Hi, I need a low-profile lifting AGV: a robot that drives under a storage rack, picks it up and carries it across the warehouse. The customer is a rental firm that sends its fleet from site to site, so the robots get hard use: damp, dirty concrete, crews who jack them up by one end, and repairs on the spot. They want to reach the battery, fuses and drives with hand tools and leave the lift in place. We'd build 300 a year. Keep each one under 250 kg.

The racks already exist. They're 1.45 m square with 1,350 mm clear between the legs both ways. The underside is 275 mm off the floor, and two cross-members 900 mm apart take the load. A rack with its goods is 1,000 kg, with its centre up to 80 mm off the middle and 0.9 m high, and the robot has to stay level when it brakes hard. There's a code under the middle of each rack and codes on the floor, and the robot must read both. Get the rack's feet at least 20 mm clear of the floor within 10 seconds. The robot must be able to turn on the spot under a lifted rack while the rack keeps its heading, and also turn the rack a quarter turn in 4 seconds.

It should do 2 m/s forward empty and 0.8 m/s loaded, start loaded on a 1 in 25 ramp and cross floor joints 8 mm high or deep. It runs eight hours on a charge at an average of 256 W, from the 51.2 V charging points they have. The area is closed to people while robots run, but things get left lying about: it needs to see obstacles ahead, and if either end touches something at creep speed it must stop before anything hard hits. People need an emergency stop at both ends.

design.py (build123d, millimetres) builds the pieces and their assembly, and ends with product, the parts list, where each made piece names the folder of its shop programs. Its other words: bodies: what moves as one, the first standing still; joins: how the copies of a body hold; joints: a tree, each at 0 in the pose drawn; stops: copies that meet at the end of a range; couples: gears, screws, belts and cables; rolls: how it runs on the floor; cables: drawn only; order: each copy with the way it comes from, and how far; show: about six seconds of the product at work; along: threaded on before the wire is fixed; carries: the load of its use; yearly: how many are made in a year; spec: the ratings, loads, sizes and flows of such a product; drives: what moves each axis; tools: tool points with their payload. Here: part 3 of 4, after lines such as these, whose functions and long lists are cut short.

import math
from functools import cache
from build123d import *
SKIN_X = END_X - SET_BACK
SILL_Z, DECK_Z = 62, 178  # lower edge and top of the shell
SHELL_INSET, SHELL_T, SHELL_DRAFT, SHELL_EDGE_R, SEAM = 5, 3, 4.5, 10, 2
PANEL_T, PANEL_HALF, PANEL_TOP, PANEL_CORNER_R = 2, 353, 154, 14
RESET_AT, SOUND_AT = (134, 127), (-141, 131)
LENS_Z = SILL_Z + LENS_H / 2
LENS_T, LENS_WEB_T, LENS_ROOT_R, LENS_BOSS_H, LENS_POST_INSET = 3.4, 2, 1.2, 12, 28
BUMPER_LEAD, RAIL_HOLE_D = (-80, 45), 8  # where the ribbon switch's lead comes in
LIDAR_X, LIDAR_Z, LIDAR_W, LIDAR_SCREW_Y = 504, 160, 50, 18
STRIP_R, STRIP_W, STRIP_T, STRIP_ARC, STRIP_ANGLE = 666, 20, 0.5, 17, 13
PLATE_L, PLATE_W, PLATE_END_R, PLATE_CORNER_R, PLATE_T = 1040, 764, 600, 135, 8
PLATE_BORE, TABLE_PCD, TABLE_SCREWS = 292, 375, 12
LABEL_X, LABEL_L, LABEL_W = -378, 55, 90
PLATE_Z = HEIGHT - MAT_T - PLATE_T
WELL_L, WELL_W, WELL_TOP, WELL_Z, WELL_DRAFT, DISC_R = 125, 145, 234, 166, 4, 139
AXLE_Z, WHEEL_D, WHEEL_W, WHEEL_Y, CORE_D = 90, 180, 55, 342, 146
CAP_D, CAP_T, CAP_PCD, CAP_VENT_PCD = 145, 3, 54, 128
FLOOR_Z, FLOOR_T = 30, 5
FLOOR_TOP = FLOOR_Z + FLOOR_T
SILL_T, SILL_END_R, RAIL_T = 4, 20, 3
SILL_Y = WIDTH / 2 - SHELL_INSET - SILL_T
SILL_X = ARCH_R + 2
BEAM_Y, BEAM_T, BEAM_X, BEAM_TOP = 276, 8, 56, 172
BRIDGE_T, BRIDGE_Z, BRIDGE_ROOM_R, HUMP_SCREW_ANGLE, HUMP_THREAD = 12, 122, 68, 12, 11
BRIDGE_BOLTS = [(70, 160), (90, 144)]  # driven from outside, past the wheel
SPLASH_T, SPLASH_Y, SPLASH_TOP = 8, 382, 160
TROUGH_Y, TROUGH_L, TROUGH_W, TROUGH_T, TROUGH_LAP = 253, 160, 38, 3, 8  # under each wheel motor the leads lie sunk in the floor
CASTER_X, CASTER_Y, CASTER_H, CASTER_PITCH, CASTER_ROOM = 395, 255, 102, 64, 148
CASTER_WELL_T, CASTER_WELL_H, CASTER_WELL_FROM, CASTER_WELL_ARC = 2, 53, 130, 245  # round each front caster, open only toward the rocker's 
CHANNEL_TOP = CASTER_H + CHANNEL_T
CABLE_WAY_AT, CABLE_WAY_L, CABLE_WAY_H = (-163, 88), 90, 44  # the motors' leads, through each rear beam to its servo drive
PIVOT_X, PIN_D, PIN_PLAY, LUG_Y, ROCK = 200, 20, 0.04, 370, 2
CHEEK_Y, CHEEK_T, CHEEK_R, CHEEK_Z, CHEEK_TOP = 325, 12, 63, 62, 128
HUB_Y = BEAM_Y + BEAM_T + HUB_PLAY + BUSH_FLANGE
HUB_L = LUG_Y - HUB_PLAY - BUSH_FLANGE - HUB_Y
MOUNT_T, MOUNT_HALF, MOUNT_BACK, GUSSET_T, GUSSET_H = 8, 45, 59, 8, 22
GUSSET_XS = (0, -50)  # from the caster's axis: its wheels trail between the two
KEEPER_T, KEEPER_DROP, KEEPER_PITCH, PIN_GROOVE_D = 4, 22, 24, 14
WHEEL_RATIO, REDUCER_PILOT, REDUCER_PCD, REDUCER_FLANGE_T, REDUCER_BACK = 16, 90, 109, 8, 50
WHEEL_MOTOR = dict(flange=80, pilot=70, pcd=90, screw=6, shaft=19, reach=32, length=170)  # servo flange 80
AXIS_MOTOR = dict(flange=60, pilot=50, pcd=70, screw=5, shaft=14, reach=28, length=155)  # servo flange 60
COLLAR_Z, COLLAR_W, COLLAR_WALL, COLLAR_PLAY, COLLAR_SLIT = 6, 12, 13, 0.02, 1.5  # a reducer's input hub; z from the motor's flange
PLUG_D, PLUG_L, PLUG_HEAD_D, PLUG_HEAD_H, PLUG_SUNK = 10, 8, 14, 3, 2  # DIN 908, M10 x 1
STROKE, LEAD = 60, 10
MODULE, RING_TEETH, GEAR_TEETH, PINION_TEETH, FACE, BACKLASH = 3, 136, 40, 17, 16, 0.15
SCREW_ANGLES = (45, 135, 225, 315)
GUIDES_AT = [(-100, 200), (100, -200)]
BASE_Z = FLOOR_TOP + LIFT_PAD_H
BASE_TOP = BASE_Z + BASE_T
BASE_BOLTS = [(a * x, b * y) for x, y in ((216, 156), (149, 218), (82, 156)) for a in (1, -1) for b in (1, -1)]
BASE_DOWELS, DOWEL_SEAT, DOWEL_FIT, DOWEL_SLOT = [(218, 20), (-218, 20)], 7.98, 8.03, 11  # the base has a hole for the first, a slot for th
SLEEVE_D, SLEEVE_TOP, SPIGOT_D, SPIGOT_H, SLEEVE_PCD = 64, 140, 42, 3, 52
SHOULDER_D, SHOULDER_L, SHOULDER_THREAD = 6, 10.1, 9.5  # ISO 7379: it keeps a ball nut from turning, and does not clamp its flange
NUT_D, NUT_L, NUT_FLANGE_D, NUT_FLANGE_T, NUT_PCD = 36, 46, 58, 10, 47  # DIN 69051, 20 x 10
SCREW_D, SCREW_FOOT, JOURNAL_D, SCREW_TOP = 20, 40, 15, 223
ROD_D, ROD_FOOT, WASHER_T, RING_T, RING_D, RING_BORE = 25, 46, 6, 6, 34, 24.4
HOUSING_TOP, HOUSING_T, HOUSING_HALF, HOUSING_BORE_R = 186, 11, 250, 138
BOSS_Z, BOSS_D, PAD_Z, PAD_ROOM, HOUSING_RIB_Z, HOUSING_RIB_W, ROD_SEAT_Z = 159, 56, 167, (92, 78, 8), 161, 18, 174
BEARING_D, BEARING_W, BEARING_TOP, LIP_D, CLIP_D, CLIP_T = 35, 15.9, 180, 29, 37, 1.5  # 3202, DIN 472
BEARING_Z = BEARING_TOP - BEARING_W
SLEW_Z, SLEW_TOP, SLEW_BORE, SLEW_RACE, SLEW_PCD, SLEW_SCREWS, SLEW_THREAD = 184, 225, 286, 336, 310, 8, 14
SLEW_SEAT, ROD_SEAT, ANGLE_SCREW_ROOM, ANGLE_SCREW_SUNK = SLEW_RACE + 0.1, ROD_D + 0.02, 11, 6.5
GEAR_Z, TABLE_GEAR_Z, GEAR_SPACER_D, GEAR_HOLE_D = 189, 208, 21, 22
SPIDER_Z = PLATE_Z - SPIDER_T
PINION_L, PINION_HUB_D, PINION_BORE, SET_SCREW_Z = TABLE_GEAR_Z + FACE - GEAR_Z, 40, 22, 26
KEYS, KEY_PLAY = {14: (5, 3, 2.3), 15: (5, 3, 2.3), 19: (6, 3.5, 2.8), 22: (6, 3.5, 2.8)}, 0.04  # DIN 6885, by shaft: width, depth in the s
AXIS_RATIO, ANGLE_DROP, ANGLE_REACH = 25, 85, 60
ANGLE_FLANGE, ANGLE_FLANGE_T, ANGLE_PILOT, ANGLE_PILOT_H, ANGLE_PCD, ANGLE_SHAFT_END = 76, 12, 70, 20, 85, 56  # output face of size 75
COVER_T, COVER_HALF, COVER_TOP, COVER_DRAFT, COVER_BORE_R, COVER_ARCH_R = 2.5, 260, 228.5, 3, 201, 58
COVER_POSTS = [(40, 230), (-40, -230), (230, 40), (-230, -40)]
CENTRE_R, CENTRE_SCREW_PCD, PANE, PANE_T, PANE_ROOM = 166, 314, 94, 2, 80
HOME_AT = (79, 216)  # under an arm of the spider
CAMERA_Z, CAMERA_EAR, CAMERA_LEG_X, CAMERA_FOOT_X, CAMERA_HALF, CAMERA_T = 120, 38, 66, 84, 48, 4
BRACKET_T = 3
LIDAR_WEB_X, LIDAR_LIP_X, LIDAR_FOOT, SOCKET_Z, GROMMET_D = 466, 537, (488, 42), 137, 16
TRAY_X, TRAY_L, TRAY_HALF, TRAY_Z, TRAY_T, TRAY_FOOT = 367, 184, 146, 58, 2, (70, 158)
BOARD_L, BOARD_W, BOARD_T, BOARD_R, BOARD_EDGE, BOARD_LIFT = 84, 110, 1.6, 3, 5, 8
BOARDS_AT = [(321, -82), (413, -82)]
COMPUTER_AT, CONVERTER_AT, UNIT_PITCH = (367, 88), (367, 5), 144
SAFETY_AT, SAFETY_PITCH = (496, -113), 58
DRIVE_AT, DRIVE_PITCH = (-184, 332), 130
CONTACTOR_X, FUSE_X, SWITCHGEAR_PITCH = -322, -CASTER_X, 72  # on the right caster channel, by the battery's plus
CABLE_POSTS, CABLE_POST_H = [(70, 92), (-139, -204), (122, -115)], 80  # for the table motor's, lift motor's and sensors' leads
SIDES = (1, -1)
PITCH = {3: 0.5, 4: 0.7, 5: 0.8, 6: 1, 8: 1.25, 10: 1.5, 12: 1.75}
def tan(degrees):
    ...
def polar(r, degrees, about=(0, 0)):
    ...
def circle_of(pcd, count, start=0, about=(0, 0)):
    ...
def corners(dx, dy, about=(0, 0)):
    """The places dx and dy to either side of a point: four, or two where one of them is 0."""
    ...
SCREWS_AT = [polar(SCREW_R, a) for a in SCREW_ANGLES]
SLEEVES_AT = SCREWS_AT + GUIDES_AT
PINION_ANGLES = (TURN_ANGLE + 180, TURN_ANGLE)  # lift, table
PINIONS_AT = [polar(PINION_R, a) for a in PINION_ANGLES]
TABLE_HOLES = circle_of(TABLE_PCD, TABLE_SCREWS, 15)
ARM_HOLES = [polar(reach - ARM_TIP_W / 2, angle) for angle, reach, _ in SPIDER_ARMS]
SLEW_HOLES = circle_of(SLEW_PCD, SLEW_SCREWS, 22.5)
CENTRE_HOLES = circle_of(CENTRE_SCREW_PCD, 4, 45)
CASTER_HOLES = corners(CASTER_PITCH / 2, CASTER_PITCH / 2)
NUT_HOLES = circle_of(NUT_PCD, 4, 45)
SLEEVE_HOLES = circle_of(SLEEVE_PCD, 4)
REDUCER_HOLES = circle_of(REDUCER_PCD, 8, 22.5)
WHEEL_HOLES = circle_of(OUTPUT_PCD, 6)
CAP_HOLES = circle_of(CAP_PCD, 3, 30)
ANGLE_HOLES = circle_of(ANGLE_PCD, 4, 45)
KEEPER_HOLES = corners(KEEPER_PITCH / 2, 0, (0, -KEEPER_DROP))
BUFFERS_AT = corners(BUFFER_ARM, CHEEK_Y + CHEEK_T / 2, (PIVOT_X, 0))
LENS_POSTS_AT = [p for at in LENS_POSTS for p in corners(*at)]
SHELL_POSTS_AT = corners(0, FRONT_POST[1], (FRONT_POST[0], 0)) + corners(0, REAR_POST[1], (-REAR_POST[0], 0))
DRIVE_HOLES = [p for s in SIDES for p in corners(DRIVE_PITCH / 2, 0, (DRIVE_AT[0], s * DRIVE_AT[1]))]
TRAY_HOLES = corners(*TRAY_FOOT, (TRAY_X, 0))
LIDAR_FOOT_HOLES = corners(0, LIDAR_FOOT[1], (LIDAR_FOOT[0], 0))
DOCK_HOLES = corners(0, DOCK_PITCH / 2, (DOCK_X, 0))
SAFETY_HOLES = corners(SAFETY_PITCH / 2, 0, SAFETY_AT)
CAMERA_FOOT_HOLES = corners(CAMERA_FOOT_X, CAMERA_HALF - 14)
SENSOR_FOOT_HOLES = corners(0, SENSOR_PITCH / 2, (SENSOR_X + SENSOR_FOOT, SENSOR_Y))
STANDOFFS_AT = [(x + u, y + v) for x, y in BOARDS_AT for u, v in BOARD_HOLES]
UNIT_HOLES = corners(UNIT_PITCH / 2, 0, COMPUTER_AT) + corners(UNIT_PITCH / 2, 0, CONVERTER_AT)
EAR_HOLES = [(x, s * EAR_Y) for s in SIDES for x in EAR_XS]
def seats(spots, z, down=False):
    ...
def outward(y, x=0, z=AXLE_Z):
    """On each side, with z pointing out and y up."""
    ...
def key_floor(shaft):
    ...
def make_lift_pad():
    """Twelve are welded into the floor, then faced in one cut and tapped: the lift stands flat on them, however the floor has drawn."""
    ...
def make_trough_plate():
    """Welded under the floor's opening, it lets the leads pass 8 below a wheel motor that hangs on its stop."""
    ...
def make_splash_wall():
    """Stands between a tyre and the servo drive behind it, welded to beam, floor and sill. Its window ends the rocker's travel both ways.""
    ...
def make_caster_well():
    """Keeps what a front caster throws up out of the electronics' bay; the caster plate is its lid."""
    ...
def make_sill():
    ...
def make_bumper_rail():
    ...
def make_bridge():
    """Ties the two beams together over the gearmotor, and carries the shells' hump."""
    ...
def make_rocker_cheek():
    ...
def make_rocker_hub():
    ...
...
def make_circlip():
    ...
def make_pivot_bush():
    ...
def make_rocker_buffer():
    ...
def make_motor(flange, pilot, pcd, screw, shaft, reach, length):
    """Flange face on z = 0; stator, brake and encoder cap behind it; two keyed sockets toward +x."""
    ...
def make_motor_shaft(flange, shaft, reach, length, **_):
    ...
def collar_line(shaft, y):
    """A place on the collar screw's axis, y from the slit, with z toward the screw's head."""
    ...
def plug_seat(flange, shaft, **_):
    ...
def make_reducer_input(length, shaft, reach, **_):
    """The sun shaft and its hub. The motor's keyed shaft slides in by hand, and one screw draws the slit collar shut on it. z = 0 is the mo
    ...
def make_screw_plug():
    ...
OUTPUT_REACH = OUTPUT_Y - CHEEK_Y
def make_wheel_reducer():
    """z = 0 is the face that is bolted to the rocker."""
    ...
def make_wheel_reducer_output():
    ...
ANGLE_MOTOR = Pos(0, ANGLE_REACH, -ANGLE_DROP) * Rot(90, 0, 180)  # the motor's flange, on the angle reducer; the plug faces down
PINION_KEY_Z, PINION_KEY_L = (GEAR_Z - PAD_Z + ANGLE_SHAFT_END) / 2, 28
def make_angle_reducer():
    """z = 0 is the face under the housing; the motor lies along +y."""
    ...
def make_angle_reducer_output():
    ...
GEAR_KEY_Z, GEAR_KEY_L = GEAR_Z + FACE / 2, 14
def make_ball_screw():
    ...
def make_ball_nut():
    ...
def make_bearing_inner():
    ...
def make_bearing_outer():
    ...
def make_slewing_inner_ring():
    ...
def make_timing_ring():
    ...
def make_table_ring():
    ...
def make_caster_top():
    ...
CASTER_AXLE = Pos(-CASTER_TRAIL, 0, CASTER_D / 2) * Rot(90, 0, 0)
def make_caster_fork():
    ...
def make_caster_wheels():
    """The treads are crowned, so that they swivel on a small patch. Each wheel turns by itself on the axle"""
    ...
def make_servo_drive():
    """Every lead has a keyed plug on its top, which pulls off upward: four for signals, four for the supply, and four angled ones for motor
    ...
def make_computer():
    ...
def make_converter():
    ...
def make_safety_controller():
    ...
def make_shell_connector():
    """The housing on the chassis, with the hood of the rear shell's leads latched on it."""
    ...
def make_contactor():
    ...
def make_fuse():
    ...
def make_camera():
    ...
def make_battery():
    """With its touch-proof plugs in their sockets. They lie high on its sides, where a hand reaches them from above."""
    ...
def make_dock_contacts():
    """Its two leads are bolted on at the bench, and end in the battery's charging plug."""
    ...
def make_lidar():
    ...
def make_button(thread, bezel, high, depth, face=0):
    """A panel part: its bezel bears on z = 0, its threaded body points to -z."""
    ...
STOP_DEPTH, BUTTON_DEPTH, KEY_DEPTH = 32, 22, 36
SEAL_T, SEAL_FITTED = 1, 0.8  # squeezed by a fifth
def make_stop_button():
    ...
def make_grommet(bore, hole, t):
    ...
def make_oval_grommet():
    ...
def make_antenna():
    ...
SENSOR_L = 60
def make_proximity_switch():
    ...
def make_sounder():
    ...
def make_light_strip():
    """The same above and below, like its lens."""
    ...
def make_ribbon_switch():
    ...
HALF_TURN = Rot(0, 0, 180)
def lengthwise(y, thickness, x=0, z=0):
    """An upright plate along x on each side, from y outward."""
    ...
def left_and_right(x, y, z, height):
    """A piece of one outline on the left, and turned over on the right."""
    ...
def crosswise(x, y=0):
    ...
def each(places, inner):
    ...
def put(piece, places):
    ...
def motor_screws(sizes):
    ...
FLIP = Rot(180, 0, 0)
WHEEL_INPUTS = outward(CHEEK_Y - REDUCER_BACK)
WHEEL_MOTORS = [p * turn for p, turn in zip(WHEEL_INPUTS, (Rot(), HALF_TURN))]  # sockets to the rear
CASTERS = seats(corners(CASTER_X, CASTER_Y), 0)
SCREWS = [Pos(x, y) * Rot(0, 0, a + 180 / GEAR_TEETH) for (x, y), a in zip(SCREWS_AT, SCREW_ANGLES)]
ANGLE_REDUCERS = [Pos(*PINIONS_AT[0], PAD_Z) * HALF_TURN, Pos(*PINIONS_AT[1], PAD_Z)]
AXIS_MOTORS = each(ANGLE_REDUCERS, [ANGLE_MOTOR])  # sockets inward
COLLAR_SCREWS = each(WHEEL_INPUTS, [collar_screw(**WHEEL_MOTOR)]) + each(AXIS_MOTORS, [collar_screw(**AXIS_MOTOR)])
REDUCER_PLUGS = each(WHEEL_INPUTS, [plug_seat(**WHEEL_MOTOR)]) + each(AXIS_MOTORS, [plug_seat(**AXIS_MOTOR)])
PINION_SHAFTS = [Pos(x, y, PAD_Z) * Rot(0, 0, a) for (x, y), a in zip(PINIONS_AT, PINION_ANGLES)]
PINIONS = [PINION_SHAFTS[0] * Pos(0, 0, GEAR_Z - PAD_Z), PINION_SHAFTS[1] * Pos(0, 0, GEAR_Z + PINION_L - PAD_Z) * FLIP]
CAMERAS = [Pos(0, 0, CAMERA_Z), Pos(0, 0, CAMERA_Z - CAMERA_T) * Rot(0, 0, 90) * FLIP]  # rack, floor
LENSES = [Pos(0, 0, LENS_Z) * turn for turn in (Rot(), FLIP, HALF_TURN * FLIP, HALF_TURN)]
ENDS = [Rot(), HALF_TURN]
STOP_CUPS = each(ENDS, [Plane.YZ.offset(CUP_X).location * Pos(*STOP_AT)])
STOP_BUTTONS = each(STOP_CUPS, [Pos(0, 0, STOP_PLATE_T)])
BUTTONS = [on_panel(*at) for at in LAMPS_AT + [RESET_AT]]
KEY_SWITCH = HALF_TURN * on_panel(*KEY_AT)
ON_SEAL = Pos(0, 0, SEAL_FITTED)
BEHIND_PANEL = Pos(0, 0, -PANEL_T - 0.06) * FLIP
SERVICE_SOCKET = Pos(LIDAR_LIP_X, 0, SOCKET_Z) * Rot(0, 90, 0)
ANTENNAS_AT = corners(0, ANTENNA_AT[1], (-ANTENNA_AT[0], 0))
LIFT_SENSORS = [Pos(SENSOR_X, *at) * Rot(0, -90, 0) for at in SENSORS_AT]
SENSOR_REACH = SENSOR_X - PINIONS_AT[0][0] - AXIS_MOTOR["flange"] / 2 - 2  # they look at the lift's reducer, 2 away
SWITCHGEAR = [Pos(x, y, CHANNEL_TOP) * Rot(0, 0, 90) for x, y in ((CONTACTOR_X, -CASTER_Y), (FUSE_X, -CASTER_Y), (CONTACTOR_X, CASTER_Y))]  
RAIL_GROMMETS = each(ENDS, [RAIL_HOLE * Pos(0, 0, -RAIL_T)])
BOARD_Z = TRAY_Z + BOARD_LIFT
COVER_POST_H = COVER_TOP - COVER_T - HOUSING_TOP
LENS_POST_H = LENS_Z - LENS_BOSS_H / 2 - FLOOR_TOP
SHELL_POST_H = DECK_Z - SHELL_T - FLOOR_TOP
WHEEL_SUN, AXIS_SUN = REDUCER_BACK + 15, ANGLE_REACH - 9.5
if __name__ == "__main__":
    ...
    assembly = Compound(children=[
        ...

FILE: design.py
        *put(make_sill(), each(ENDS, lengthwise(SILL_Y, SILL_T))),  # Sill
        *put(make_bumper_rail(), ENDS),  # Bumper rail
        *put(make_lift_pad(), seats(BASE_BOLTS, FLOOR_TOP)),  # Lift pad
        *put(make_splash_wall(), [crosswise(-SILL_X - SPLASH_T), HALF_TURN * crosswise(SILL_X)]),  # Splash wall
        *put(make_trough_plate(), seats(corners(0, TROUGH_Y), FLOOR_Z - TROUGH_T)),  # Trough plate
        *put(make_caster_well(), left_and_right(CASTER_X, CASTER_Y, FLOOR_TOP, CASTER_WELL_H)),  # Caster well
        *put(make_bridge(), lengthwise(BEAM_Y + BEAM_T, BRIDGE_T)),  # Bridge
        *put(make_cap_screw(8, 20), each(outward(BEAM_Y + BEAM_T, z=0), seats([(s * x, z) for s in SIDES for x, z in BRIDGE_BOLTS], BRIDGE_T))),  # Bridge screw
        *put(make_rocker_buffer(), seats(BUFFERS_AT, FLOOR_TOP)),  # Rubber buffer
        *put(make_oval_grommet(), outward(BEAM_Y, *CABLE_WAY_AT)),  # Oval grommet
        *put(make_grommet(4, RAIL_HOLE_D, RAIL_T), RAIL_GROMMETS),  # Rail grommet

        *put(make_rocker_cheek(), lengthwise(CHEEK_Y, CHEEK_T)),  # Rocker cheek
        *put(make_rocker_hub(), outward(HUB_Y, PIVOT_X)),  # Rocker hub
        *put(make_caster_plate(), left_and_right(CASTER_X, CASTER_Y, CASTER_H, MOUNT_T)),  # Caster plate
        *put(make_rocker_gusset(), [Pos(CASTER_X + x, s * CASTER_Y, CASTER_H + MOUNT_T) * turn * crosswise(-GUSSET_T / 2) for s, turn in zip(SIDES, ENDS) for x in GUSSET_XS]),  # Rocker gusset
        *put(make_pivot_bush(), each(outward(HUB_Y, PIVOT_X), [FLIP, Pos(0, 0, HUB_L)])),  # Pivot bush
        *put(make_pivot_pin(), outward(BEAM_Y - 2, PIVOT_X)),  # Pivot pin
        *put(make_keeper(), outward(LUG_Y + BEAM_T, PIVOT_X)),  # Keeper
        *put(make_cap_screw(5, 12), each(outward(LUG_Y + BEAM_T, PIVOT_X), seats(KEEPER_HOLES, KEEPER_T))),  # Keeper screw
        *put(make_caster_top(), CASTERS),  # Caster top
        *put(make_caster_fork(), CASTERS),  # Caster fork
        *put(make_caster_wheels(), each(CASTERS, [CASTER_AXLE])),  # Caster wheels
        *put(make_cap_screw(8, 16), each(CASTERS[:2], seats(CASTER_HOLES, CASTER_H + MOUNT_T)) + each(CASTERS[2:], seats(CASTER_HOLES, CHANNEL_TOP))),  # Caster screw, thread lock

        *put(make_motor(**WHEEL_MOTOR), WHEEL_MOTORS),  # Wheel motor
        *put(make_motor_shaft(**WHEEL_MOTOR), WHEEL_INPUTS),  # Wheel motor rotor
        *put(make_cap_screw(6, 20), each(WHEEL_MOTORS, motor_screws(WHEEL_MOTOR))),  # Wheel motor screw
        *put(make_wheel_reducer(), outward(CHEEK_Y)),  # Wheel reducer
        *put(make_reducer_input(**{**WHEEL_MOTOR, "length": WHEEL_SUN}), WHEEL_INPUTS),  # Wheel reducer input
        *put(make_wheel_reducer_output(), outward(CHEEK_Y)),  # Wheel reducer output
        *put(make_cap_screw(5, 20), each(outward(CHEEK_Y), seats(REDUCER_HOLES, -REDUCER_FLANGE_T, down=True))),  # Wheel reducer screw
        *put(make_wheel_core(), outward(WHEEL_Y)),  # Wheel core
        *put(make_tyre(), outward(WHEEL_Y)),  # Tyre
        *put(make_cap_screw(6, 16), each(outward(WHEEL_Y), seats(WHEEL_HOLES, WHEEL_W - WHEEL_SCREW_SUNK))),  # Wheel screw
        *put(make_hub_cap(), outward(WHEEL_Y + WHEEL_W)),  # Hub cap
        *put(make_sunk_screw(3, 8), each(outward(WHEEL_Y + WHEEL_W), seats(CAP_HOLES, CAP_T))),  # Hub cap screw

        Pos(0, 0, BASE_Z) * make_lift_base(),  # Lift base-1
        *put(make_dowel(8, 14), seats(BASE_DOWELS, FLOOR_Z + 0.5)),  # Dowel
        *put(make_cap_screw(6, 16), seats(BASE_BOLTS, BASE_TOP)),  # Lift base screw, thread lock
        *put(make_spacer(4, CABLE_POST_H), seats(CABLE_POSTS, BASE_TOP)),  # Cable post
        *put(make_sleeve(), seats(SLEEVES_AT, BASE_TOP)),  # Sleeve
        *put(make_sunk_screw(5, 20), each(seats(SLEEVES_AT, BASE_Z), seats(SLEEVE_HOLES, 0, down=True))),  # Sleeve screw
        *put(make_ball_nut(), seats(SCREWS_AT, SLEEVE_TOP)),  # Ball nut
        *put(make_ball_screw(), SCREWS),  # Ball screw
        *put(make_guide_bush(), seats(GUIDES_AT, SLEEVE_TOP)),  # Guide bush
        *put(make_shoulder_screw(), each(seats(SCREWS_AT, SLEEVE_TOP), seats(NUT_HOLES, 0))),  # Shoulder screw
        *put(make_cap_screw(5, 20), each(seats(GUIDES_AT, SLEEVE_TOP), seats(NUT_HOLES, NUT_FLANGE_T))),  # Flange screw
        *put(make_guide_rod(), seats(GUIDES_AT, ROD_FOOT)),  # Guide rod
        *put(make_stop_washer(), seats(GUIDES_AT, ROD_FOOT)),  # Stop washer

        *put(make_sunk_screw(8, 20), seats(GUIDES_AT, ROD_FOOT - WASHER_T, down=True)),  # Stop washer screw
        *put(make_buffer_ring(), seats(GUIDES_AT, ROD_FOOT) + seats(GUIDES_AT, BOSS_Z - RING_T)),  # Buffer ring
        *put(make_ring(8.4, 16, 1.6), seats(GUIDES_AT, HOUSING_TOP)),  # Guide rod washer
        *put(make_cap_screw(8, 25), seats(GUIDES_AT, HOUSING_TOP + 1.6)),  # Guide rod screw
        Pos() * make_lift_housing(),  # Lift housing-1
        *put(make_bearing_outer(), seats(SCREWS_AT, BEARING_Z)),  # Screw bearing outer ring
        *put(make_bearing_inner(), seats(SCREWS_AT, BEARING_Z)),  # Screw bearing inner ring
        *put(make_circlip(), seats(SCREWS_AT, BEARING_Z - CLIP_T)),  # Circlip
        *put(make_gear_spacer(), seats(SCREWS_AT, BEARING_TOP)),  # Gear spacer
        *put(make_key(JOURNAL_D, GEAR_KEY_L), each(SCREWS, [Pos(0, 0, GEAR_KEY_Z)])),  # Gear key
        *put(make_screw_gear(), each(SCREWS, [Pos(0, 0, GEAR_Z)])),  # Screw gear
        *put(make_ring(13, 24, 2.5), seats(SCREWS_AT, GEAR_Z + FACE)),  # Gear washer
        *put(make_nut(12, 18, 10.8, 3.6), seats(SCREWS_AT, GEAR_Z + FACE + 2.5)),  # Gear nut
        Pos() * make_slewing_inner_ring(),  # Slewing bearing inner ring-1
        Pos() * make_timing_ring(),  # Timing gear ring-1
        Pos() * make_table_ring(),  # Table gear ring-1
        *put(make_cap_screw(8, 40), seats(SLEW_HOLES, SLEW_TOP - 13)),  # Slewing bearing screw
        *put(make_motor(**AXIS_MOTOR), AXIS_MOTORS),  # Axis motor
        *put(make_motor_shaft(**AXIS_MOTOR), AXIS_MOTORS),  # Axis motor rotor
        *put(make_cap_screw(5, 20), each(AXIS_MOTORS, motor_screws(AXIS_MOTOR))),  # Axis motor screw
        *put(make_angle_reducer(), ANGLE_REDUCERS),  # Angle reducer
        *put(make_reducer_input(**{**AXIS_MOTOR, "length": AXIS_SUN}), AXIS_MOTORS),  # Angle reducer input
        *put(make_angle_reducer_output(), PINION_SHAFTS),  # Angle reducer output
        *put(make_cap_screw(5, 16), COLLAR_SCREWS),  # Collar screw
        *put(make_screw_plug(), REDUCER_PLUGS),  # Reducer plug
        *put(make_cap_screw(6, 25), each(seats(PINIONS_AT, HOUSING_TOP), seats(ANGLE_HOLES, -ANGLE_SCREW_SUNK))),  # Angle reducer screw
        *put(make_key(PINION_BORE, PINION_KEY_L), each(PINION_SHAFTS, [Pos(0, 0, PINION_KEY_Z)])),  # Pinion key
        *put(make_pinion(), PINIONS),  # Pinion
        *put(make_set_screw(5, 6), each(PINIONS, [Pos(key_floor(PINION_BORE) + KEYS[PINION_BORE][0] + 6, 0, SET_SCREW_Z) * Rot(0, 90, 0)])),  # Set screw
        *put(make_spacer(4, COVER_POST_H), seats(COVER_POSTS, HOUSING_TOP)),  # Cover spacer
        Pos() * make_gear_cover(),  # Gear cover-1
        Pos() * make_centre_cover(),  # Centre cover-1
        *put(make_button_screw(4, 10), seats(COVER_POSTS, COVER_TOP) + seats(CENTRE_HOLES, SLEW_TOP + COVER_T)),  # Cover screw
        Pos(0, 0, WELL_Z - PANE_T) * make_camera_window(),  # Camera window-1

        Pos(0, 0, SPIDER_Z) * make_table_spider(),  # Table spider-1
        Pos(0, 0, PLATE_Z) * make_load_plate(),  # Load plate-1
        *put(make_sunk_screw(8, 30), seats(TABLE_HOLES, PLATE_Z + PLATE_T)),  # Plate screw
        *put(make_sunk_screw(6, 16), seats(ARM_HOLES, PLATE_Z + PLATE_T)),  # Arm screw
        Pos(0, 0, PLATE_Z + PLATE_T) * make_mat(),  # Mat-1
        Pos(LABEL_X, 0, PLATE_Z + PLATE_T) * make_label_window(),  # Label window-1

        Pos() * make_camera_bracket(),  # Camera bracket-1
        *put(make_camera(), CAMERAS),  # Code camera
        Pos() * make_sensor_bracket(),  # Sensor bracket-1
        *put(make_proximity_switch(), each(LIFT_SENSORS, [Pos(0, 0, SENSOR_REACH)]) + seats([HOME_AT], SPIDER_Z - 2)),  # Proximity switch
        *put(make_nut(8, 13, 4), each(LIFT_SENSORS, [FLIP]) + seats([HOME_AT], HOUSING_TOP)),  # Sensor nut
        Pos() * make_lidar_bracket(),  # Lidar bracket-1
        Pos(LIDAR_X, 0, LIDAR_Z) * make_lidar(),  # Lidar-1
        SERVICE_SOCKET * make_button(12, 16, 8, BUTTON_DEPTH, -6),  # Service socket-1
        Pos(LIDAR_WEB_X, 0, SOCKET_Z) * Rot(0, 90, 0) * make_grommet(10, GROMMET_D, BRACKET_T),  # Grommet-1
        Pos() * make_electronics_tray(),  # Electronics tray-1
        *put(make_ring(3, 4.2, BOARD_LIFT + TRAY_T), seats(STANDOFFS_AT, TRAY_Z - TRAY_T)),  # Standoff
        *put(make_clinch_nut(), seats(UNIT_HOLES, TRAY_Z - TRAY_T, down=True)),  # Clinch nut
        Pos(*BOARDS_AT[0], BOARD_Z) * make_stop_board(),  # Stop board-1
        Pos(*BOARDS_AT[1], BOARD_Z) * make_control_board(),  # Control board-1
        *put(make_button_screw(3, 6), seats(STANDOFFS_AT, BOARD_Z + BOARD_T)),  # Board screw
        Pos(*COMPUTER_AT, TRAY_Z) * make_computer(),  # Navigation computer-1
        Pos(*CONVERTER_AT, TRAY_Z) * make_converter(),  # Converter-1
        *put(make_cap_screw(4, 8), each(CAMERAS, seats(corners(CAMERA_EAR, 0), 3)) + seats(corners(0, LIDAR_SCREW_Y, (LIDAR_X, 0)), LIDAR_Z - BRACKET_T, down=True) + seats(UNIT_HOLES, TRAY_Z + 3)),  # Unit screw
        *put(make_servo_drive(), seats(corners(0, DRIVE_AT[1], (DRIVE_AT[0], 0)), FLOOR_TOP)),  # Servo drive
        SWITCHGEAR[0] * make_contactor(),  # Contactor-1
        SWITCHGEAR[1] * make_fuse(),  # Main fuse-1
        SWITCHGEAR[2] * make_shell_connector(),  # Shell connector-1
        Pos(*SAFETY_AT, FLOOR_TOP) * make_safety_controller(),  # Safety controller-1
        Pos() * make_dock_contacts(),  # Charging contacts-1
        *put(make_cap_screw(5, 10), seats(CAMERA_FOOT_HOLES, BASE_TOP + CAMERA_T) + seats(SENSOR_FOOT_HOLES, BASE_TOP + BRACKET_T) + seats(DOCK_HOLES, FLOOR_TOP + 5)),  # Bracket screw, thread lock
        *put(make_cap_screw(5, 8), seats(LIDAR_FOOT_HOLES + DRIVE_HOLES + SAFETY_HOLES, FLOOR_TOP + 3) + seats(TRAY_HOLES, FLOOR_TOP + TRAY_T) + each(SWITCHGEAR, seats(corners(SWITCHGEAR_PITCH / 2, 0), 3))),  # Foot screw, thread lock
        Pos() * make_battery(),  # Battery-1
        *put(make_cap_screw(6, 12), seats(EAR_HOLES, CHANNEL_TOP + 4)),  # Battery screw, thread lock

        *put(make_bumper(), ENDS),  # Bumper
        *put(make_ribbon_switch(), ENDS),  # Ribbon switch
        *put(make_spacer(4, LENS_POST_H), seats(LENS_POSTS_AT, FLOOR_TOP)),  # Lens spacer
        *put(make_corner_lens(), LENSES),  # Corner lens
        *put(make_light_strip(), [Pos(0, 0, LENS_WEB_T / 2 + 2) * p for p in LENSES]),  # Light strip
        *put(make_button_screw(4, 20), seats(LENS_POSTS_AT, LENS_Z + LENS_BOSS_H / 2)),  # Lens screw
        *put(make_spacer(5, SHELL_POST_H), seats(SHELL_POSTS_AT, FLOOR_TOP)),  # Shell spacer
        Pos() * make_front_shell(),  # Front shell-1
        HALF_TURN * make_rear_shell(),  # Rear shell-1
        *put(make_button_screw(5, 12), each(ENDS, HUMP_SCREWS) + seats(SHELL_POSTS_AT, DECK_Z)),  # Shell screw
        Pos() * make_front_panel(),  # Front panel-1
        HALF_TURN * make_rear_panel(),  # Rear panel-1
        Pos() * make_service_flap(),  # Service flap-1
        Pos(LIDAR_X, 0, DECK_Z) * make_lidar_bezel(),  # Lidar bezel-1
        *put(make_warning_strip(), [Pos(SKIN_X, 0, DECK_Z) * Rot(0, 0, s * STRIP_ANGLE) for s in SIDES]),  # Warning strip
        *put(make_stop_button_plate(), STOP_CUPS),  # Stop button plate
        *put(make_ring(22, 29, SEAL_T), STOP_BUTTONS + [KEY_SWITCH]),  # Switch seal
        *put(make_stop_button(), each(STOP_BUTTONS, [ON_SEAL])),  # Emergency stop button
        KEY_SWITCH * ON_SEAL * make_button(22, 30, 4, KEY_DEPTH, -1),  # Key switch-1
        *put(make_nut(22, 26, 5), each(STOP_CUPS, [Pos(0, 0, -PANEL_T) * FLIP]) + [KEY_SWITCH * Pos(0, 0, -0.1) * BEHIND_PANEL]),  # Switch nut
        *put(make_ring(12, 14.5, SEAL_T), BUTTONS),  # Button seal
        *put(make_button(12, 14.5, 1.2, BUTTON_DEPTH, -0.5), each(BUTTONS, [ON_SEAL])),  # Panel button
        *put(make_nut(12, 14, 3), each(BUTTONS, [BEHIND_PANEL]) + [SERVICE_SOCKET * Pos(0, 0, -BRACKET_T) * FLIP]),  # Button nut
        on_panel(*SOUND_AT, 0.09) * make_sounder(),  # Sounder-1
        *put(make_antenna(), seats(ANTENNAS_AT, DECK_Z)),  # Antenna
        *put(make_nut(6, 10, 3), seats(ANTENNAS_AT, DECK_Z - SHELL_T, down=True)),  # Antenna nut
    ])


# ================================================================ the product
def some(name, *numbers):
    return [f"{name}-{n}" for n in numbers]


def batch(name, size, k=1):
    """The k-th set of so many copies."""
    return some(name, *range(size * (k - 1) + 1, size * k + 1))


def pick(k, *names):
    return [f"{name}-{k}" for name in names]


def made(name, material, finish, **more):
    return {name: {"folder": name.lower().replace(" ", "_"), "material": material, "finish": finish, **more}}


def bought(name, what, finish=None, grams=None, threads=None, **more):
    given = {"bought": what, "finish": finish, "grams": grams, "threads": threads, **more}
    return {name: {key: value for key, value in given.items() if value is not None}}


def threads(places, d, depth, male=False, pitch=None):
    return [{"male": male, "d": d, "pitch": pitch or PITCH[d], "from": list(p.position), "to": list((p * Pos(0, 0, -depth)).position)} for p in places]


def spacer(name, d, length):
    ends = threads([Pos()], d, STUD_L, True) + threads([Pos(0, 0, length)], d, SPACER_THREAD)
    return bought(name, f"hexagon spacer M{d} x {length:g}, male and female", "zinc steel", None, ends, material="steel")


def adapter_threads(place, sizes):
    return threads([place * p for p in seats(circle_of(sizes["pcd"], 4, 45), 0, down=True)], sizes["screw"], 15) + threads([place * plug_seat(**sizes)], PLUG_D, PLUG_L + 1.5, pitch=1)


def collar_thread(shaft, **_):
    return threads([collar_line(shaft, -COLLAR_SLIT / 2)], 5, COLLAR_WALL)


def step(names, way=(0, 0, 1), travel=60, **more):
    return {"put": [names] if isinstance(names, str) else names, "from": list(way), "travel": travel, **more}


def group(name, *steps):
    return {"group": name, "steps": [{"put": steps[0]}, *steps[1:]]}


def normal(place):
    return list(Plane(place).z_dir)


def hinge(name, on, at, axis, **more):
    return {"name": name, "type": "hinge", "on": on, "moves": name, "at": list(at), "axis": list(axis), **more}


X, Y, Z, BELOW, BEHIND = (1, 0, 0), (0, 1, 0), (0, 0, 1), (0, 0, -1), (-1, 0, 0)
S355, S235, ALUMINIUM = "structural steel S355", "mild steel S235", "aluminium 6061-T6"
GREY, BLUE, BLACK = "#6b6d6e paint", "#0a46c4 paint", "#2e2f2d plastic"
WHEEL_SERVO = "servo motor 48 V 1000 W 3.18 N m 3000 rpm (4000 at part load), flange 80, with incremental encoder and 24 V brake 4 N m"
AXIS_SERVO = "servo motor 48 V 600 W 1.91 N m 3000 rpm, flange 60, with absolute encoder and 24 V brake 2 N m"
WHEEL_GEARBOX = "planetary wheel reducer 16:1, size 90, flange output on tapered roller bearings"
ANGLE_GEARBOX = "right-angle planetary reducer 25:1, size 75, output on tapered roller bearings for 4 kN radial"
BALL_SCREW = "ball screw 20 x 10 with flange nut and wipers, machined end"
BEARING = "double-row angular contact ball bearing 3202-2RS, 15 x 35 x 15.9"
SLEWING = "sealed four-point slewing bearing 286 x 414 with two outer gear rings, module 3, 136 teeth"  # a bearing maker builds it to order
CASTER = "twin-wheel swivel caster 75, crowned polyurethane treads, 400 kg"
SIDE_NAMES = (("left", 1, 1), ("right", 2, -1))
CASTER_NAMES = ("front left", "front right", "rear left", "rear right")
AXIS_NAMES = ("lift", "table")

PIECES = {}
for entry in [
    *[made(name, S355, GREY) for name in ("Floor plate", "Front beam", "Rear beam", "Pivot lug", "Pivot tie", "Front rib", "Rear rib", "Bay rib", "Lift pad", "Bridge", "Splash wall", "Trough plate")],
    *[made(name, S235, GREY) for name in ("Caster channel", "Sill", "Bumper rail", "Caster well")],
    *[made(name, S355, "black paint") for name in ("Rocker cheek", "Rocker hub", "Caster plate", "Rocker gusset")],
    made("Pivot pin", "alloy steel 42CrMo4", "blackened steel"),
    *[made(name, S235, "zinc steel") for name in ("Keeper", "Camera bracket", "Lidar bracket")],
    made("Sensor bracket", S235, "zinc steel", threads=threads(SENSOR_HOLES, 8, BRACKET_T, pitch=1)),
    made("Wheel core", "cast iron", "blackened steel"),
    made("Tyre", "TPU", "#c85a28 rubber"),
    made("Hub cap", "aluminium 5052-H32", "#2b2b29 paint"),
    made("Lift base", S355, "zinc steel"),
    made("Sleeve", ALUMINIUM, "aluminium"),
    made("Guide bush", "phosphor bronze", "bronze"),
    made("Guide rod", "hardened shaft steel", "steel"),
    *[made(name, "free-cutting steel 11SMnPb30", "blackened steel") for name in ("Stop washer", "Gear spacer")],
    made("Buffer ring", "rubber NBR", "black rubber"),
    made("Lift housing", "aluminium A356", "aluminium", threads=threads(seats([HOME_AT], HOUSING_TOP), 8, HOUSING_T, pitch=1)),  # the casting is heat treated to T6 before it is milled
    *[made(name, "steel C45", "blackened steel") for name in ("Screw gear", "Pinion")],
    made("Gear cover", "ABS", "#1d1e20 plastic"),
    made("Centre cover", "ABS", "#484a49 plastic"),
    made("Camera window", "acrylic", "clear"),
    *[made(name, ALUMINIUM, "#8d9092 paint") for name in ("Table spider", "Load plate")],
    made("Mat", "rubber NBR", "#55585a rubber"),
    made("Label window", "PC", "#a9adb0 plastic"),
    made("Electronics tray", "aluminium 5052-H32", "aluminium"),
    *[made(name, "FR4", "green") for name in ("Control board", "Stop board")],
    made("Bumper", "foam", "#262725 rubber"),
    made("Corner lens", "PC", "#6fdc78 plastic"),
    *[made(name, "ABS", BLUE) for name in ("Front shell", "Rear shell")],
    *[made(name, "ABS", BLACK) for name in ("Front panel", "Rear panel")],
    made("Stop button plate", S235, "blackened steel"),
    made("Service flap", "rubber EPDM", "#383937 rubber"),
    made("Lidar bezel", "ASA", "#b4b4b2 plastic"),
    made("Warning strip", "PET", "#cdbd78 plastic"),
    *[bought(name, "ISO4762 " + size) for name, size in {
        "Bridge screw": "M8x20", "Keeper screw": "M5x12", "Caster screw, thread lock": "M8x16", "Wheel motor screw": "M6x20", "Wheel reducer screw": "M5x20",
        "Wheel screw": "M6x16", "Collar screw": "M5x16", "Flange screw": "M5x20", "Guide rod screw": "M8x25", "Slewing bearing screw": "M8x40",
        "Axis motor screw": "M5x20", "Angle reducer screw": "M6x25", "Unit screw": "M4x8", "Bracket screw, thread lock": "M5x10", "Foot screw, thread lock": "M5x8",
        "Battery screw, thread lock": "M6x12", "Lift base screw, thread lock": "M6x16"}.items()],
    *[bought(name, "ISO10642 " + size) for name, size in {"Sleeve screw": "M5x20", "Stop washer screw": "M8x20", "Arm screw": "M6x16"}.items()],
    bought("Plate screw", "ISO10642 M8x30", "zinc steel"),  # the robot is hoisted by four long eye bolts in their place
    bought("Shoulder screw", "shoulder screw ISO 7379 6 x 10, M5", "blackened steel", None, threads([Pos()], 5, SHOULDER_THREAD, True), material="steel"),  # only snug: thread locker holds it
    bought("Hub cap screw", "ISO10642 M3x8", "blackened steel"),
    *[bought(name, "ISO7380 " + size) for name, size in {"Cover screw": "M4x10", "Board screw": "M3x6", "Lens screw": "M4x20", "Shell screw": "M5x12"}.items()],
    *[bought(name, what) for name, what in {
        "Set screw": "ISO4026 M5x6", "Dowel": "ISO2338 8x14", "Guide rod washer": "ISO7089 M8", "Gear washer": "ISO7089 M12", "Gear nut": "ISO7040 M12", "Sensor nut": "ISO4035 M8x1",
        "Antenna nut": "ISO4035 M6x0.75", "Standoff": "STANDOFF M3x10", "Clinch nut": "CLINCH M4"}.items()],
    spacer("Cover spacer", 4, COVER_POST_H),
    spacer("Cable post", 4, CABLE_POST_H),
    spacer("Lens spacer", 4, LENS_POST_H),
    spacer("Shell spacer", 5, SHELL_POST_H),
    bought("Gear key", "parallel key DIN 6885 A 5 x 5 x 14", "steel", material="steel"),
    bought("Pinion key", "parallel key DIN 6885 A 6 x 6 x 28", "steel", material="steel"),
    bought("Circlip", "circlip DIN 472 35 x 1.5", "blackened steel", material="spring steel", flexible=True),
    bought("Pivot bush", "flanged sintered bronze bush 20 x 25 x 20", "bronze", 30, material="sintered bronze"),
    bought("Rubber buffer", "rubber buffer 20 x 25 with M6 stud", "black rubber", 16, threads([Pos()], 6, STUD_L, True), material="rubber"),  # only ever pressed: its short stud just locates it
    bought("Caster top", CASTER, "zinc steel", 600, threads(seats(CASTER_HOLES, CASTER_H), 8, 8), material="steel"),
    bought("Caster fork", CASTER, "zinc steel", 600, material="steel"),
    bought("Caster wheels", CASTER, "#c85a28 plastic", 650),
    bought("Wheel motor", WHEEL_SERVO, "black paint", 3200),
    bought("Wheel motor rotor", WHEEL_SERVO, "steel", 800, material="steel"),
    bought("Wheel reducer", WHEEL_GEARBOX, "steel", 2300, adapter_threads(Pos(0, 0, -REDUCER_BACK), WHEEL_MOTOR), material="steel"),
    bought("Wheel reducer input", WHEEL_GEARBOX, "steel", 150, collar_thread(**WHEEL_MOTOR), material="steel"),
    bought("Wheel reducer output", WHEEL_GEARBOX, "steel", 1350, threads(seats(WHEEL_HOLES, OUTPUT_REACH), 6, 13), material="steel"),
    bought("Axis motor", AXIS_SERVO, "black paint", 1700),
    bought("Axis motor rotor", AXIS_SERVO, "steel", 400, material="steel"),
    bought("Angle reducer", ANGLE_GEARBOX, "steel", 2800, adapter_threads(ANGLE_MOTOR, AXIS_MOTOR) + threads(seats(ANGLE_HOLES, 0), 6, ANGLE_FLANGE_T), material="steel"),
    bought("Angle reducer input", ANGLE_GEARBOX, "steel", 100, collar_thread(**AXIS_MOTOR), material="steel"),
    bought("Angle reducer output", ANGLE_GEARBOX, "steel", 1100, material="steel"),
    bought("Reducer plug", "screw plug DIN 908 M10 x 1", "zinc steel", None, threads([Pos()], PLUG_D, PLUG_L, True, 1), material="steel"),
    bought("Ball screw", BALL_SCREW, "steel", 360, threads([Pos(0, 0, SCREW_TOP)], 12, SCREW_TOP - GEAR_Z - FACE, True), material="hardened steel"),
    bought("Ball nut", BALL_SCREW, "steel", 320, material="hardened steel"),
    bought("Screw bearing outer ring", BEARING, "steel", 45, material="bearing steel"),
    bought("Screw bearing inner ring", BEARING, "steel", 25, material="bearing steel"),
    bought("Slewing bearing inner ring", SLEWING, "steel", 7800, threads(seats(CENTRE_HOLES, SLEW_TOP), 4, 10), material="hardened steel"),
    bought("Timing gear ring", SLEWING, "steel", 5400, material="hardened steel"),
    bought("Table gear ring", SLEWING, "steel", 7200, threads(seats(TABLE_HOLES, SPIDER_Z), 8, 16), material="hardened steel"),
    bought("Battery", "LiFePO4 battery 51.2 V 40 Ah in a steel case, with BMS protection and thermistor, 120 A plugs and a 50 A charging socket", "#39424a paint", 20000),
    bought("Main fuse", "two-way fuse holder 80 V, with a main fuse of 80 A and a control fuse of 10 A", "black plastic", 110),
    bought("Contactor", "DC contactor 80 V 100 A, 24 V coil, with mirror contact", "black plastic", 380),
    bought("Servo drive", "dual servo drive 20 to 80 V, 2 x 30 A, 60 A peak, CANopen, with two-channel safe torque off, key input for logic and precharge, and brake release input", "black paint", 700),
    bought("Safety controller", "safety controller 24 V 5 W, PL e, with inputs for stop buttons, 8k2 edges, two proximity switches and two encoders, and delayed outputs", "#e3c31c plastic", 380),
    bought("Shell connector", "modular connector 60 V 10 A with two coaxial contacts, surface housing and latched hood", "#77797a paint", 140),
    bought("Converter", "DC-DC converter 48 V to 24 V 200 W, input 36 to 72 V, fused", "aluminium", 350),
    bought("Navigation computer", "fanless navigation computer 24 V 25 W with Wi-Fi radio", "aluminium", 900),
    bought("Code camera", "code reading camera with ring light 24 V 4 W", "black plastic", 170),
    bought("Lidar", "2D lidar 270 degrees 24 V 4 W, with Ethernet, switchable obstacle fields, field outputs and a fault output", "#1c1c1a plastic", 130, threads(seats(corners(0, LIDAR_SCREW_Y), 0, down=True), 4, 8)),
    bought("Proximity switch", "inductive proximity switch M8 PNP 24 V, 3 mm on steel and aluminium", "steel", 20, threads([Pos()], 8, SENSOR_L, True, 1)),
    bought("Charging contacts", "two-pole charging contact block 60 V 40 A, plated copper", "copper", 420),
    bought("Ribbon switch", "safety ribbon switch 24 V, 8k2", "yellow rubber", 110, material="rubber"),
    bought("Light strip", "side-emitting LED strip 24 V 2 W, green", "white plastic", 12),
    bought("Emergency stop button", "emergency stop button 22 mm, 24 V, two NC contacts", "#c0282d plastic", 40, threads([Pos()], 22, STOP_DEPTH, True, 1)),
    bought("Key switch", "key switch 22 mm, two poles, off - run - push, 60 V 10 A", "black plastic", 90, threads([Pos()], 22, KEY_DEPTH, True, 1)),
    bought("Switch seal", "flat seal 22 x 29 x 1", "black rubber", 0.3, material="rubber NBR"),
    bought("Button seal", "flat seal 12 x 14.5 x 1", "black rubber", 0.1, material="rubber NBR"),
    bought("Switch nut", "switch nut M22 x 1", "black plastic", 3, threads([Pos(0, 0, 5)], 22, 5, pitch=1)),
    bought("Panel button", "lit push button 12 mm, 24 V", "#77797a paint", 9, threads([Pos()], 12, BUTTON_DEPTH, True, 1)),
    bought("Service socket", "M12 panel socket, Y-coded: Ethernet and 24 V", "steel", 18, threads([Pos()], 12, BUTTON_DEPTH, True, 1)),
    bought("Button nut", "panel nut M12 x 1", "steel", None, threads([Pos(0, 0, 3)], 12, 3, pitch=1), material="steel"),
    bought("Grommet", "cable grommet 10 x 16 for 3 mm sheet", "black rubber", 2, material="rubber"),
    bought("Rail grommet", "cable grommet 4 x 8 for 3 mm sheet", "black rubber", 0.5, material="rubber"),
    bought("Oval grommet", "oval cable grommet 90 x 44 for 8 mm plate", "black rubber", 9, material="rubber"),
    bought("Sounder", "piezo sounder 24 V", "black plastic", 6),
    bought("Antenna", "Wi-Fi stub antenna, panel mount", "#2a3350 plastic", 8, threads([Pos()], 6, 12, True, 0.75)),
]:
    PIECES.update(entry)

BODIES, JOINS, JOINTS, STOPS, COUPLES = {"chassis": ["Floor plate-1"]}, [], [], [], []

JOINS += [["Floor plate-1", name, "weld"] for name in ["Front rib-1", "Rear rib-1", *batch("Sill", 4), *batch("Lift pad", len(BASE_BOLTS))]]  # MIG fillets, from inside
for side, k, s in SIDE_NAMES:
    cheek, hub, plate = pick(k, "Rocker cheek", "Rocker hub", "Caster plate")
    gussets = batch("Rocker gusset", len(GUSSET_XS), k)
    JOINS += [["Floor plate-1", name, "weld"] for name in pick(k, "Front beam", "Rear beam", "Pivot lug", "Bay rib", "Caster channel", "Bumper rail", "Splash wall", "Trough plate", "Caster well")]
    JOINS += [[f"Splash wall-{k}", name, "weld"] for name in (f"Rear beam-{k}", f"Sill-{5 - k}")]
    JOINS += [[tie, name, "weld"] for tie in batch("Pivot tie", 2, k) for name in ["Floor plate-1", *pick(k, "Front beam", "Pivot lug")]]
    JOINS += [["Front rib-1", name, "weld"] for name in pick(k, "Front beam", "Bay rib")]
    JOINS += [["Rear rib-1", name, "weld"] for name in pick(k, "Rear beam", "Caster channel")]
    JOINS += [[cheek, hub, "weld"], [cheek, plate, "weld"], *[[name, gusset, "weld"] for gusset in gussets for name in (plate, cheek)]]
    JOINS += [[bush, hub, "press"] for bush in batch("Pivot bush", 2, k)]
    JOINS += [[*pick(k, "Tyre", "Wheel core"), "overmould"], [*pick(k, "Wheel reducer input", "Wheel motor rotor"), "clamp"]]
    JOINS += [[*pick(k, "Bumper", "Bumper rail"), "glue"], [*pick(k, "Ribbon switch", "Bumper"), "glue"], [f"Warning strip-{k}", "Front shell-1", "glue"], [f"Dowel-{k}", "Floor plate-1", "press"]]
    JOINS += [[*pick(k, "Oval grommet", "Rear beam"), "snap"], [*pick(k, "Rail grommet", "Bumper rail"), "snap"]]
    BODIES[f"{side} rocker"] = [cheek, hub, plate, *gussets, *pick(k, "Wheel motor", "Wheel reducer", "Reducer plug", "Caster top"), *batch("Pivot bush", 2, k), *batch("Wheel motor screw", 4, k), *batch("Wheel reducer screw", 8, k), *batch("Caster screw, thread lock", 4, k)]
    BODIES[f"{side} wheel"] = [*pick(k, "Wheel core", "Tyre", "Hub cap", "Wheel reducer output"), *batch("Wheel screw", 6, k), *batch("Hub cap screw", 3, k)]
    BODIES[f"{side} rotor"] = pick(k, "Wheel motor rotor", "Wheel reducer input", "Collar screw")
    JOINTS += [
        hinge(f"{side} rocker", "chassis", (PIVOT_X, s * (HUB_Y + HUB_L / 2), AXLE_Z), Y, range=[-ROCK, ROCK], holds_by="load"),  # the floor sets it, through wheel and caster
        hinge(f"{side} wheel", f"{side} rocker", (0, s * (WHEEL_Y + WHEEL_W / 2), AXLE_Z), Y),
        hinge(f"{side} rotor", f"{side} rocker", WHEEL_MOTORS[k - 1].position, Y),
    ]
    STOPS += [{"joint": f"{side} rocker", "at": at, "between": [cheek, f"Splash wall-{k}"]} for at in (ROCK, -ROCK)]
    COUPLES += [{"follows": f"{side} rotor", "drive": f"{side} wheel", "ratio": WHEEL_RATIO, "between": pick(k, "Wheel reducer input", "Wheel reducer output"), "unit": True}]

for k, (name, place) in enumerate(zip(CASTER_NAMES, CASTERS), 1):
    BODIES[f"{name} swivel"], BODIES[f"{name} caster"] = [f"Caster fork-{k}"], [f"Caster wheels-{k}"]
    JOINTS += [
        hinge(f"{name} swivel", f"{name.split()[1]} rocker" if k < 3 else "chassis", (place * Pos(0, 0, CASTER_H - 14)).position, Z),
        hinge(f"{name} caster", f"{name} swivel", (place * CASTER_AXLE).position, Y),
    ]

BODIES["lift"] = [
    *pick(1, "Lift housing", "Slewing bearing inner ring", "Gear cover", "Centre cover", "Camera window"), *pick(5, "Proximity switch", "Sensor nut"), *some("Reducer plug", 3, 4),
    *[copy for name, count in {
        "Guide rod": 2, "Stop washer": 2, "Stop washer screw": 2, "Buffer ring": 4, "Guide rod screw": 2, "Guide rod washer": 2, "Screw bearing outer ring": 4, "Circlip": 4, "Slewing bearing screw": SLEW_SCREWS,
        "Axis motor": 2, "Axis motor screw": 8, "Angle reducer": 2, "Angle reducer screw": 8, "Cover spacer": 4, "Cover screw": 8}.items() for copy in batch(name, count)],
]
BODIES["timing ring"] = ["Timing gear ring-1"]
BODIES["table"] = [*pick(1, "Load plate", "Table gear ring", "Table spider", "Mat", "Label window"), *batch("Plate screw", TABLE_SCREWS), *batch("Arm screw", len(ARM_HOLES))]
JOINTS += [
    {"name": "lift", "type": "slide", "on": "chassis", "moves": "lift", "at": [0, 0, SLEEVE_TOP], "axis": list(Z), "range": [0, STROKE]},
    hinge("table", "lift", (0, 0, TABLE_GEAR_Z + FACE / 2), Z),
    hinge("timing ring", "lift", (0, 0, GEAR_KEY_Z), Z),
]
STOPS += [{"joint": "lift", "at": at, "between": [f"Buffer ring-{n}", "Guide bush-1"]} for at, n in ((0, 3), (STROKE, 1))]
COUPLES += [
    {"follows": "screw 1", "drive": "lift", "ratio": 360 / LEAD, "between": pick(1, "Ball screw", "Ball nut"), "unit": True},
    {"follows": "timing ring", "drive": "screw 1", "ratio": -GEAR_TEETH / RING_TEETH, "between": pick(1, "Timing gear ring", "Screw gear")},
    *[{"follows": f"screw {k}", "drive": "timing ring", "ratio": -RING_TEETH / GEAR_TEETH, "between": [f"Screw gear-{k}", "Timing gear ring-1"]} for k in (2, 3, 4)],
]

for k, at in enumerate(SCREWS_AT, 1):
    BODIES[f"screw {k}"] = pick(k, "Ball screw", "Screw bearing inner ring", "Gear spacer", "Gear key", "Screw gear", "Gear washer", "Gear nut")
    JOINTS += [hinge(f"screw {k}", "lift", (*at, BEARING_Z + BEARING_W / 2), Z)]
    JOINS += [[f"Buffer ring-{k}", f"Guide rod-{2 - k % 2}", "press"], [*pick(k, "Light strip", "Corner lens"), "glue"]]
for k, (name, ring, teeth) in enumerate(zip(AXIS_NAMES, ("timing ring", "table"), ("Timing gear ring-1", "Table gear ring-1")), 1):
    BODIES[f"{name} pinion"] = pick(k, "Pinion", "Angle reducer output", "Pinion key", "Set screw")
    BODIES[f"{name} rotor"] = [*pick(k, "Axis motor rotor", "Angle reducer input"), f"Collar screw-{k + 2}"]
    JOINS += [[*pick(k, "Angle reducer input", "Axis motor rotor"), "clamp"]]
    JOINTS += [hinge(f"{name} pinion", "lift", PINION_SHAFTS[k - 1].position, Z), hinge(f"{name} rotor", "lift", AXIS_MOTORS[k - 1].position, Y)]
    COUPLES += [
        {"follows": f"{name} pinion", "drive": ring, "ratio": -RING_TEETH / PINION_TEETH, "between": [f"Pinion-{k}", teeth]},
        {"follows": f"{name} rotor", "drive": f"{name} pinion", "ratio": AXIS_RATIO, "between": pick(k, "Angle reducer input", "Angle reducer output"), "unit": True},
    ]
JOINS += [[name, "Electronics tray-1", "press"] for name in batch("Standoff", 8) + batch("Clinch nut", 4)]
JOINS += [[*pick(1, a, b), "glue"] for a, b in (
    ("Mat", "Load plate"), ("Label window", "Load plate"), ("Camera window", "Centre cover"), ("Front panel", "Front shell"), ("Rear panel", "Rear shell"),
    ("Lidar bezel", "Front shell"), ("Sounder", "Front panel"))]
JOINS += [["Table spider-1", "Load plate-1", "glue"]]  # toughened epoxy, on bare, etched faces
JOINS += [["Stop button plate-1", "Front panel-1", "glue"], ["Stop button plate-2", "Rear panel-1", "glue"]]
JOINS += [["Service flap-1", "Front panel-1", "snap"], ["Grommet-1", "Lidar bracket-1", "snap"]]


def collar_steps(k):
    """Once the motor is bolted on, its collar is tightened to 9 N m through the side of the reducer, and the hole is plugged."""
    way = normal(COLLAR_SCREWS[k - 1])
    return [step(f"Collar screw-{k}", way, 55), step(f"Reducer plug-{k}", way, 20)]


def rocker_steps(side, k, s):
    out, inward = (0, s, 0), (0, -s, 0)
    return [
        group(f"{side} wheel", [f"Wheel core-{k}"], step(f"Tyre-{k}", out, in_place="poured")),
        group(f"{side} gearmotor", pick(k, "Wheel reducer", "Wheel reducer input", "Wheel reducer output"), step(pick(k, "Wheel motor", "Wheel motor rotor"), inward), step(batch("Wheel motor screw", 4, k), inward, 30), *collar_steps(k)),
        group(
            f"{side} rocker", [f"Rocker cheek-{k}"], step(f"Rocker hub-{k}", out), step(f"Caster plate-{k}", inward), step(batch("Rocker gusset", len(GUSSET_XS), k)),
            step(f"Pivot bush-{2 * k - 1}", inward, 30), step(f"Pivot bush-{2 * k}", out, 30),
            step(f"@{side} gearmotor", inward, 80), step(batch("Wheel reducer screw", 8, k), inward, 24),
            step(pick(k, "Caster top", "Caster fork", "Caster wheels"), BELOW), step(batch("Caster screw, thread lock", 4, k)),
        ),
        step(f"@{side} rocker", Z, 200, path=[[SPLASH_T + 2, 0, 0], [0, 0, 200]]), step(f"Pivot pin-{k}", out, 130), step(f"Keeper-{k}", X, 45, path=[[45, 0, 0], [0, 0, 80]]), step(batch("Keeper screw", 2, k), out, 30),
        step(f"Bridge-{k}"), step(batch("Bridge screw", 4, k), out, 30),
        step(f"@{side} wheel", out, 80), step(batch("Wheel screw", 6, k), out, 30), step(f"Hub cap-{k}", out), step(batch("Hub cap screw", 3, k), out, 20),
    ]


def gearmotor_steps(name, k, s):
    return group(
        f"{name} gearmotor", pick(k, "Angle reducer", "Angle reducer input", "Angle reducer output"), step(pick(k, "Axis motor", "Axis motor rotor"), (0, s, 0)),
        step(batch("Axis motor screw", 4, k), (0, s, 0), 30), *collar_steps(k + 2), step(f"Pinion key-{k}", polar(1, PINION_ANGLES[k - 1]) + (0,), 10))


def through_panel(name, seal, nut, place):
    way = normal(place)
    return [step(seal, way, 40), step(name, way, 50), step(nut, [-v for v in way], 40)]


# The rear shell lifts over the corner lights and slides off its end, with the lift raised or lowered, and lays battery, fuse and drives open.
# The front shell lifts over the lidar, with the lift raised. The leads of both have service loops, and are unplugged once the shell stands aside.
# A rocker then comes out, with its gearmotor, once its bridge, pin and caster are off: 10 forward, 70 up, and out to the side.
ORDER = [
    {"put": ["Floor plate-1"]}, step(batch("Trough plate", 2), BELOW), step(batch("Caster well", 2)),
    step(["Rear rib-1", "Front rib-1"]), step(batch("Front beam", 2) + batch("Rear beam", 2)), step(batch("Pivot tie", 4)), step(batch("Bay rib", 2) + batch("Caster channel", 2) + batch("Pivot lug", 2)),
    step(batch("Bumper rail", 2)), step(batch("Sill", 4)), step(batch("Splash wall", 2)), step(batch("Lift pad", len(BASE_BOLTS))),
    step(batch("Rubber buffer", 4)), step(batch("Dowel", 2)), step(batch("Lens spacer", 8)),
    *[step(f"Oval grommet-{k}", (0, -s, 0), 20) for _, k, s in SIDE_NAMES], *[step(f"Rail grommet-{k}", [-v for v in normal(place)], 15) for k, place in enumerate(RAIL_GROMMETS, 1)],
    *[step(pick(k, "Caster top", "Caster fork", "Caster wheels"), BELOW, 100) for k in (3, 4)], step(batch("Caster screw, thread lock", 8, 2)),
    *[s for names in SIDE_NAMES for s in rocker_steps(*names)],
    *[group(f"guide {k}", [f"Guide rod-{k}"], step(f"Stop washer-{k}", BELOW), step(f"Stop washer screw-{k}", BELOW), step(f"Buffer ring-{k}", Z, 140), step(f"Guide bush-{k}", Z, 80), step(f"Buffer ring-{k + 2}")) for k in (1, 2)],
    group(
        "cameras", ["Camera bracket-1"], step("Code camera-1"), step(some("Unit screw", 1, 2)), step("Code camera-2", BELOW), step(some("Unit screw", 3, 4), BELOW),
    ),
    group("lift sensors", ["Sensor bracket-1"], step(batch("Proximity switch", 4), X), step(batch("Sensor nut", 4), X)),
    group(
        "lift base", ["Lift base-1"], step(batch("Sleeve", 6)), step(batch("Sleeve screw", 24), BELOW, 30),
        *[step(pick(k, "Ball nut", "Ball screw"), Z, 110) for k in (1, 2, 3, 4)], step("@guide 1", Z, 110), step("@guide 2", Z, 110), step(batch("Shoulder screw", 16) + batch("Flange screw", 8), Z, 30),
        step("@cameras"), step("@lift sensors"), step(batch("Bracket screw, thread lock", 6), Z, 12), step(batch("Cable post", 3), Z, 20),
    ),
    step("@lift base", Z, 200), step(batch("Lift base screw, thread lock", len(BASE_BOLTS)), Z, 20),
    gearmotor_steps("lift", 1, -1), gearmotor_steps("table", 2, 1),
    group(
        "housing", ["Lift housing-1"], *[step(pick(k, "Screw bearing outer ring", "Screw bearing inner ring"), BELOW, 30) for k in (1, 2, 3, 4)], step(batch("Circlip", 4), BELOW, 20),
        step("@lift gearmotor", BELOW), step("@table gearmotor", BELOW), step(batch("Angle reducer screw", 8), Z, 30),
        step(pick(1, "Slewing bearing inner ring", "Timing gear ring", "Table gear ring")), step(batch("Slewing bearing screw", SLEW_SCREWS)),
        step(batch("Pinion", 2)), *[step(f"Set screw-{k}", polar(1, a) + (0,), 15) for k, a in enumerate(PINION_ANGLES, 1)],
        step("Proximity switch-5", Z, 70), step("Sensor nut-5"), step(batch("Cover spacer", 4)),
    ),
    step("@housing", Z, 200), step(batch("Guide rod washer", 2)), step(batch("Guide rod screw", 2)), step(batch("Gear spacer", 4)),
    *[step(f"Gear key-{k}", polar(1, a + 180 / GEAR_TEETH) + (0,), 10) for k, a in enumerate(SCREW_ANGLES, 1)],
    step(batch("Screw gear", 4)), step(batch("Gear washer", 4)), step(batch("Gear nut", 4)),
    group("centre cover", ["Centre cover-1"], step("Camera window-1", BELOW, 20)), step("Gear cover-1", Z, 140), step("@centre cover", Z, 80), step(batch("Cover screw", 8), Z, 20),
    group("lidar", ["Lidar bracket-1"], step("Grommet-1", BEHIND, 15), step("Lidar-1"), step(some("Unit screw", 5, 6), BELOW, 12), step("Service socket-1", X), step("Button nut-6", BEHIND, 25)),
    group(
        "tray", ["Electronics tray-1"], step(batch("Standoff", 8), BELOW, 15), step(batch("Clinch nut", 4), BELOW, 15), step(pick(1, "Stop board", "Control board")), step(batch("Board screw", 8)),
        step(pick(1, "Navigation computer", "Converter")), step(some("Unit screw", 7, 8, 9, 10)),
    ),
    step("@lidar", Z, 150), step("@tray", Z, 150), step(batch("Servo drive", 2) + pick(1, "Contactor", "Main fuse", "Shell connector", "Safety controller", "Charging contacts"), Z, 150),
    step(some("Bracket screw, thread lock", 7, 8) + batch("Foot screw, thread lock", 18), Z, 15), step("Battery-1", Z, 150), step(batch("Battery screw, thread lock", 4)),
    *[s for k, way in ((1, X), (2, BEHIND)) for s in (group(f"bumper {k}", [f"Bumper-{k}"], step(f"Ribbon switch-{k}", BELOW, 30)), step(f"@bumper {k}", way, 240))],
    step(batch("Corner lens", 4)), step(batch("Light strip", 4)), step(batch("Lens screw", 8)), step(batch("Shell spacer", 4)),
    group(
        "front panel", ["Front panel-1"], step("Stop button plate-1", X), *through_panel("Emergency stop button-1", "Switch seal-1", "Switch nut-1", STOP_BUTTONS[0]),
        *[s for k, place in enumerate(BUTTONS, 1) for s in through_panel(*pick(k, "Panel button", "Button seal", "Button nut"), place)], step("Sounder-1", BEHIND, 20), step("Service flap-1", X, 20),
    ),
    group("rear panel", ["Rear panel-1"], step("Stop button plate-2", BEHIND), *through_panel("Emergency stop button-2", "Switch seal-2", "Switch nut-2", STOP_BUTTONS[1]), *through_panel("Key switch-1", "Switch seal-3", "Switch nut-3", KEY_SWITCH)),
    group("front shell", ["Front shell-1"], step("@front panel", X, 120), step(["Lidar bezel-1", *batch("Warning strip", 2)])),
    group("rear shell", ["Rear shell-1"], step("@rear panel", BEHIND, 120), step(batch("Antenna", 2)), step(batch("Antenna nut", 2), BELOW, 20)),
    step("@front shell", Z, 200), step("@rear shell", Z, 200),
    *[step(f"Shell screw-{k}", normal(place), 20) for k, place in enumerate(each(ENDS, HUMP_SCREWS), 1)], step(batch("Shell screw", 4, 2)),
    group("plate", ["Table spider-1"], step("Load plate-1"), step(batch("Arm screw", len(ARM_HOLES)), Z, 20), step("Mat-1"), step("Label window-1")),
    step("@plate"), step(batch("Plate screw", TABLE_SCREWS)),
]


def runs(d, body, *route):
    """Points of a lead that is held on one body along straight runs, bent round each corner."""
    points = [Vector(p) for p in route]
    ways = [(b - a).normalized() for a, b in zip(points, points[1:])]
    through = [(points[0], ways[0])]
    for corner, before, after in zip(points[1:], ways, ways[1:]):
        reach = 3.3 * d * tan(before.get_angle(after) / 2)
        through += [(corner - before * reach, before), (corner + after * reach, after)]
    through += [(points[-1], ways[-1])]
    return [[body, [round(v, 1) for v in p], [round(v, 3) for v in way]] for p, way in through]
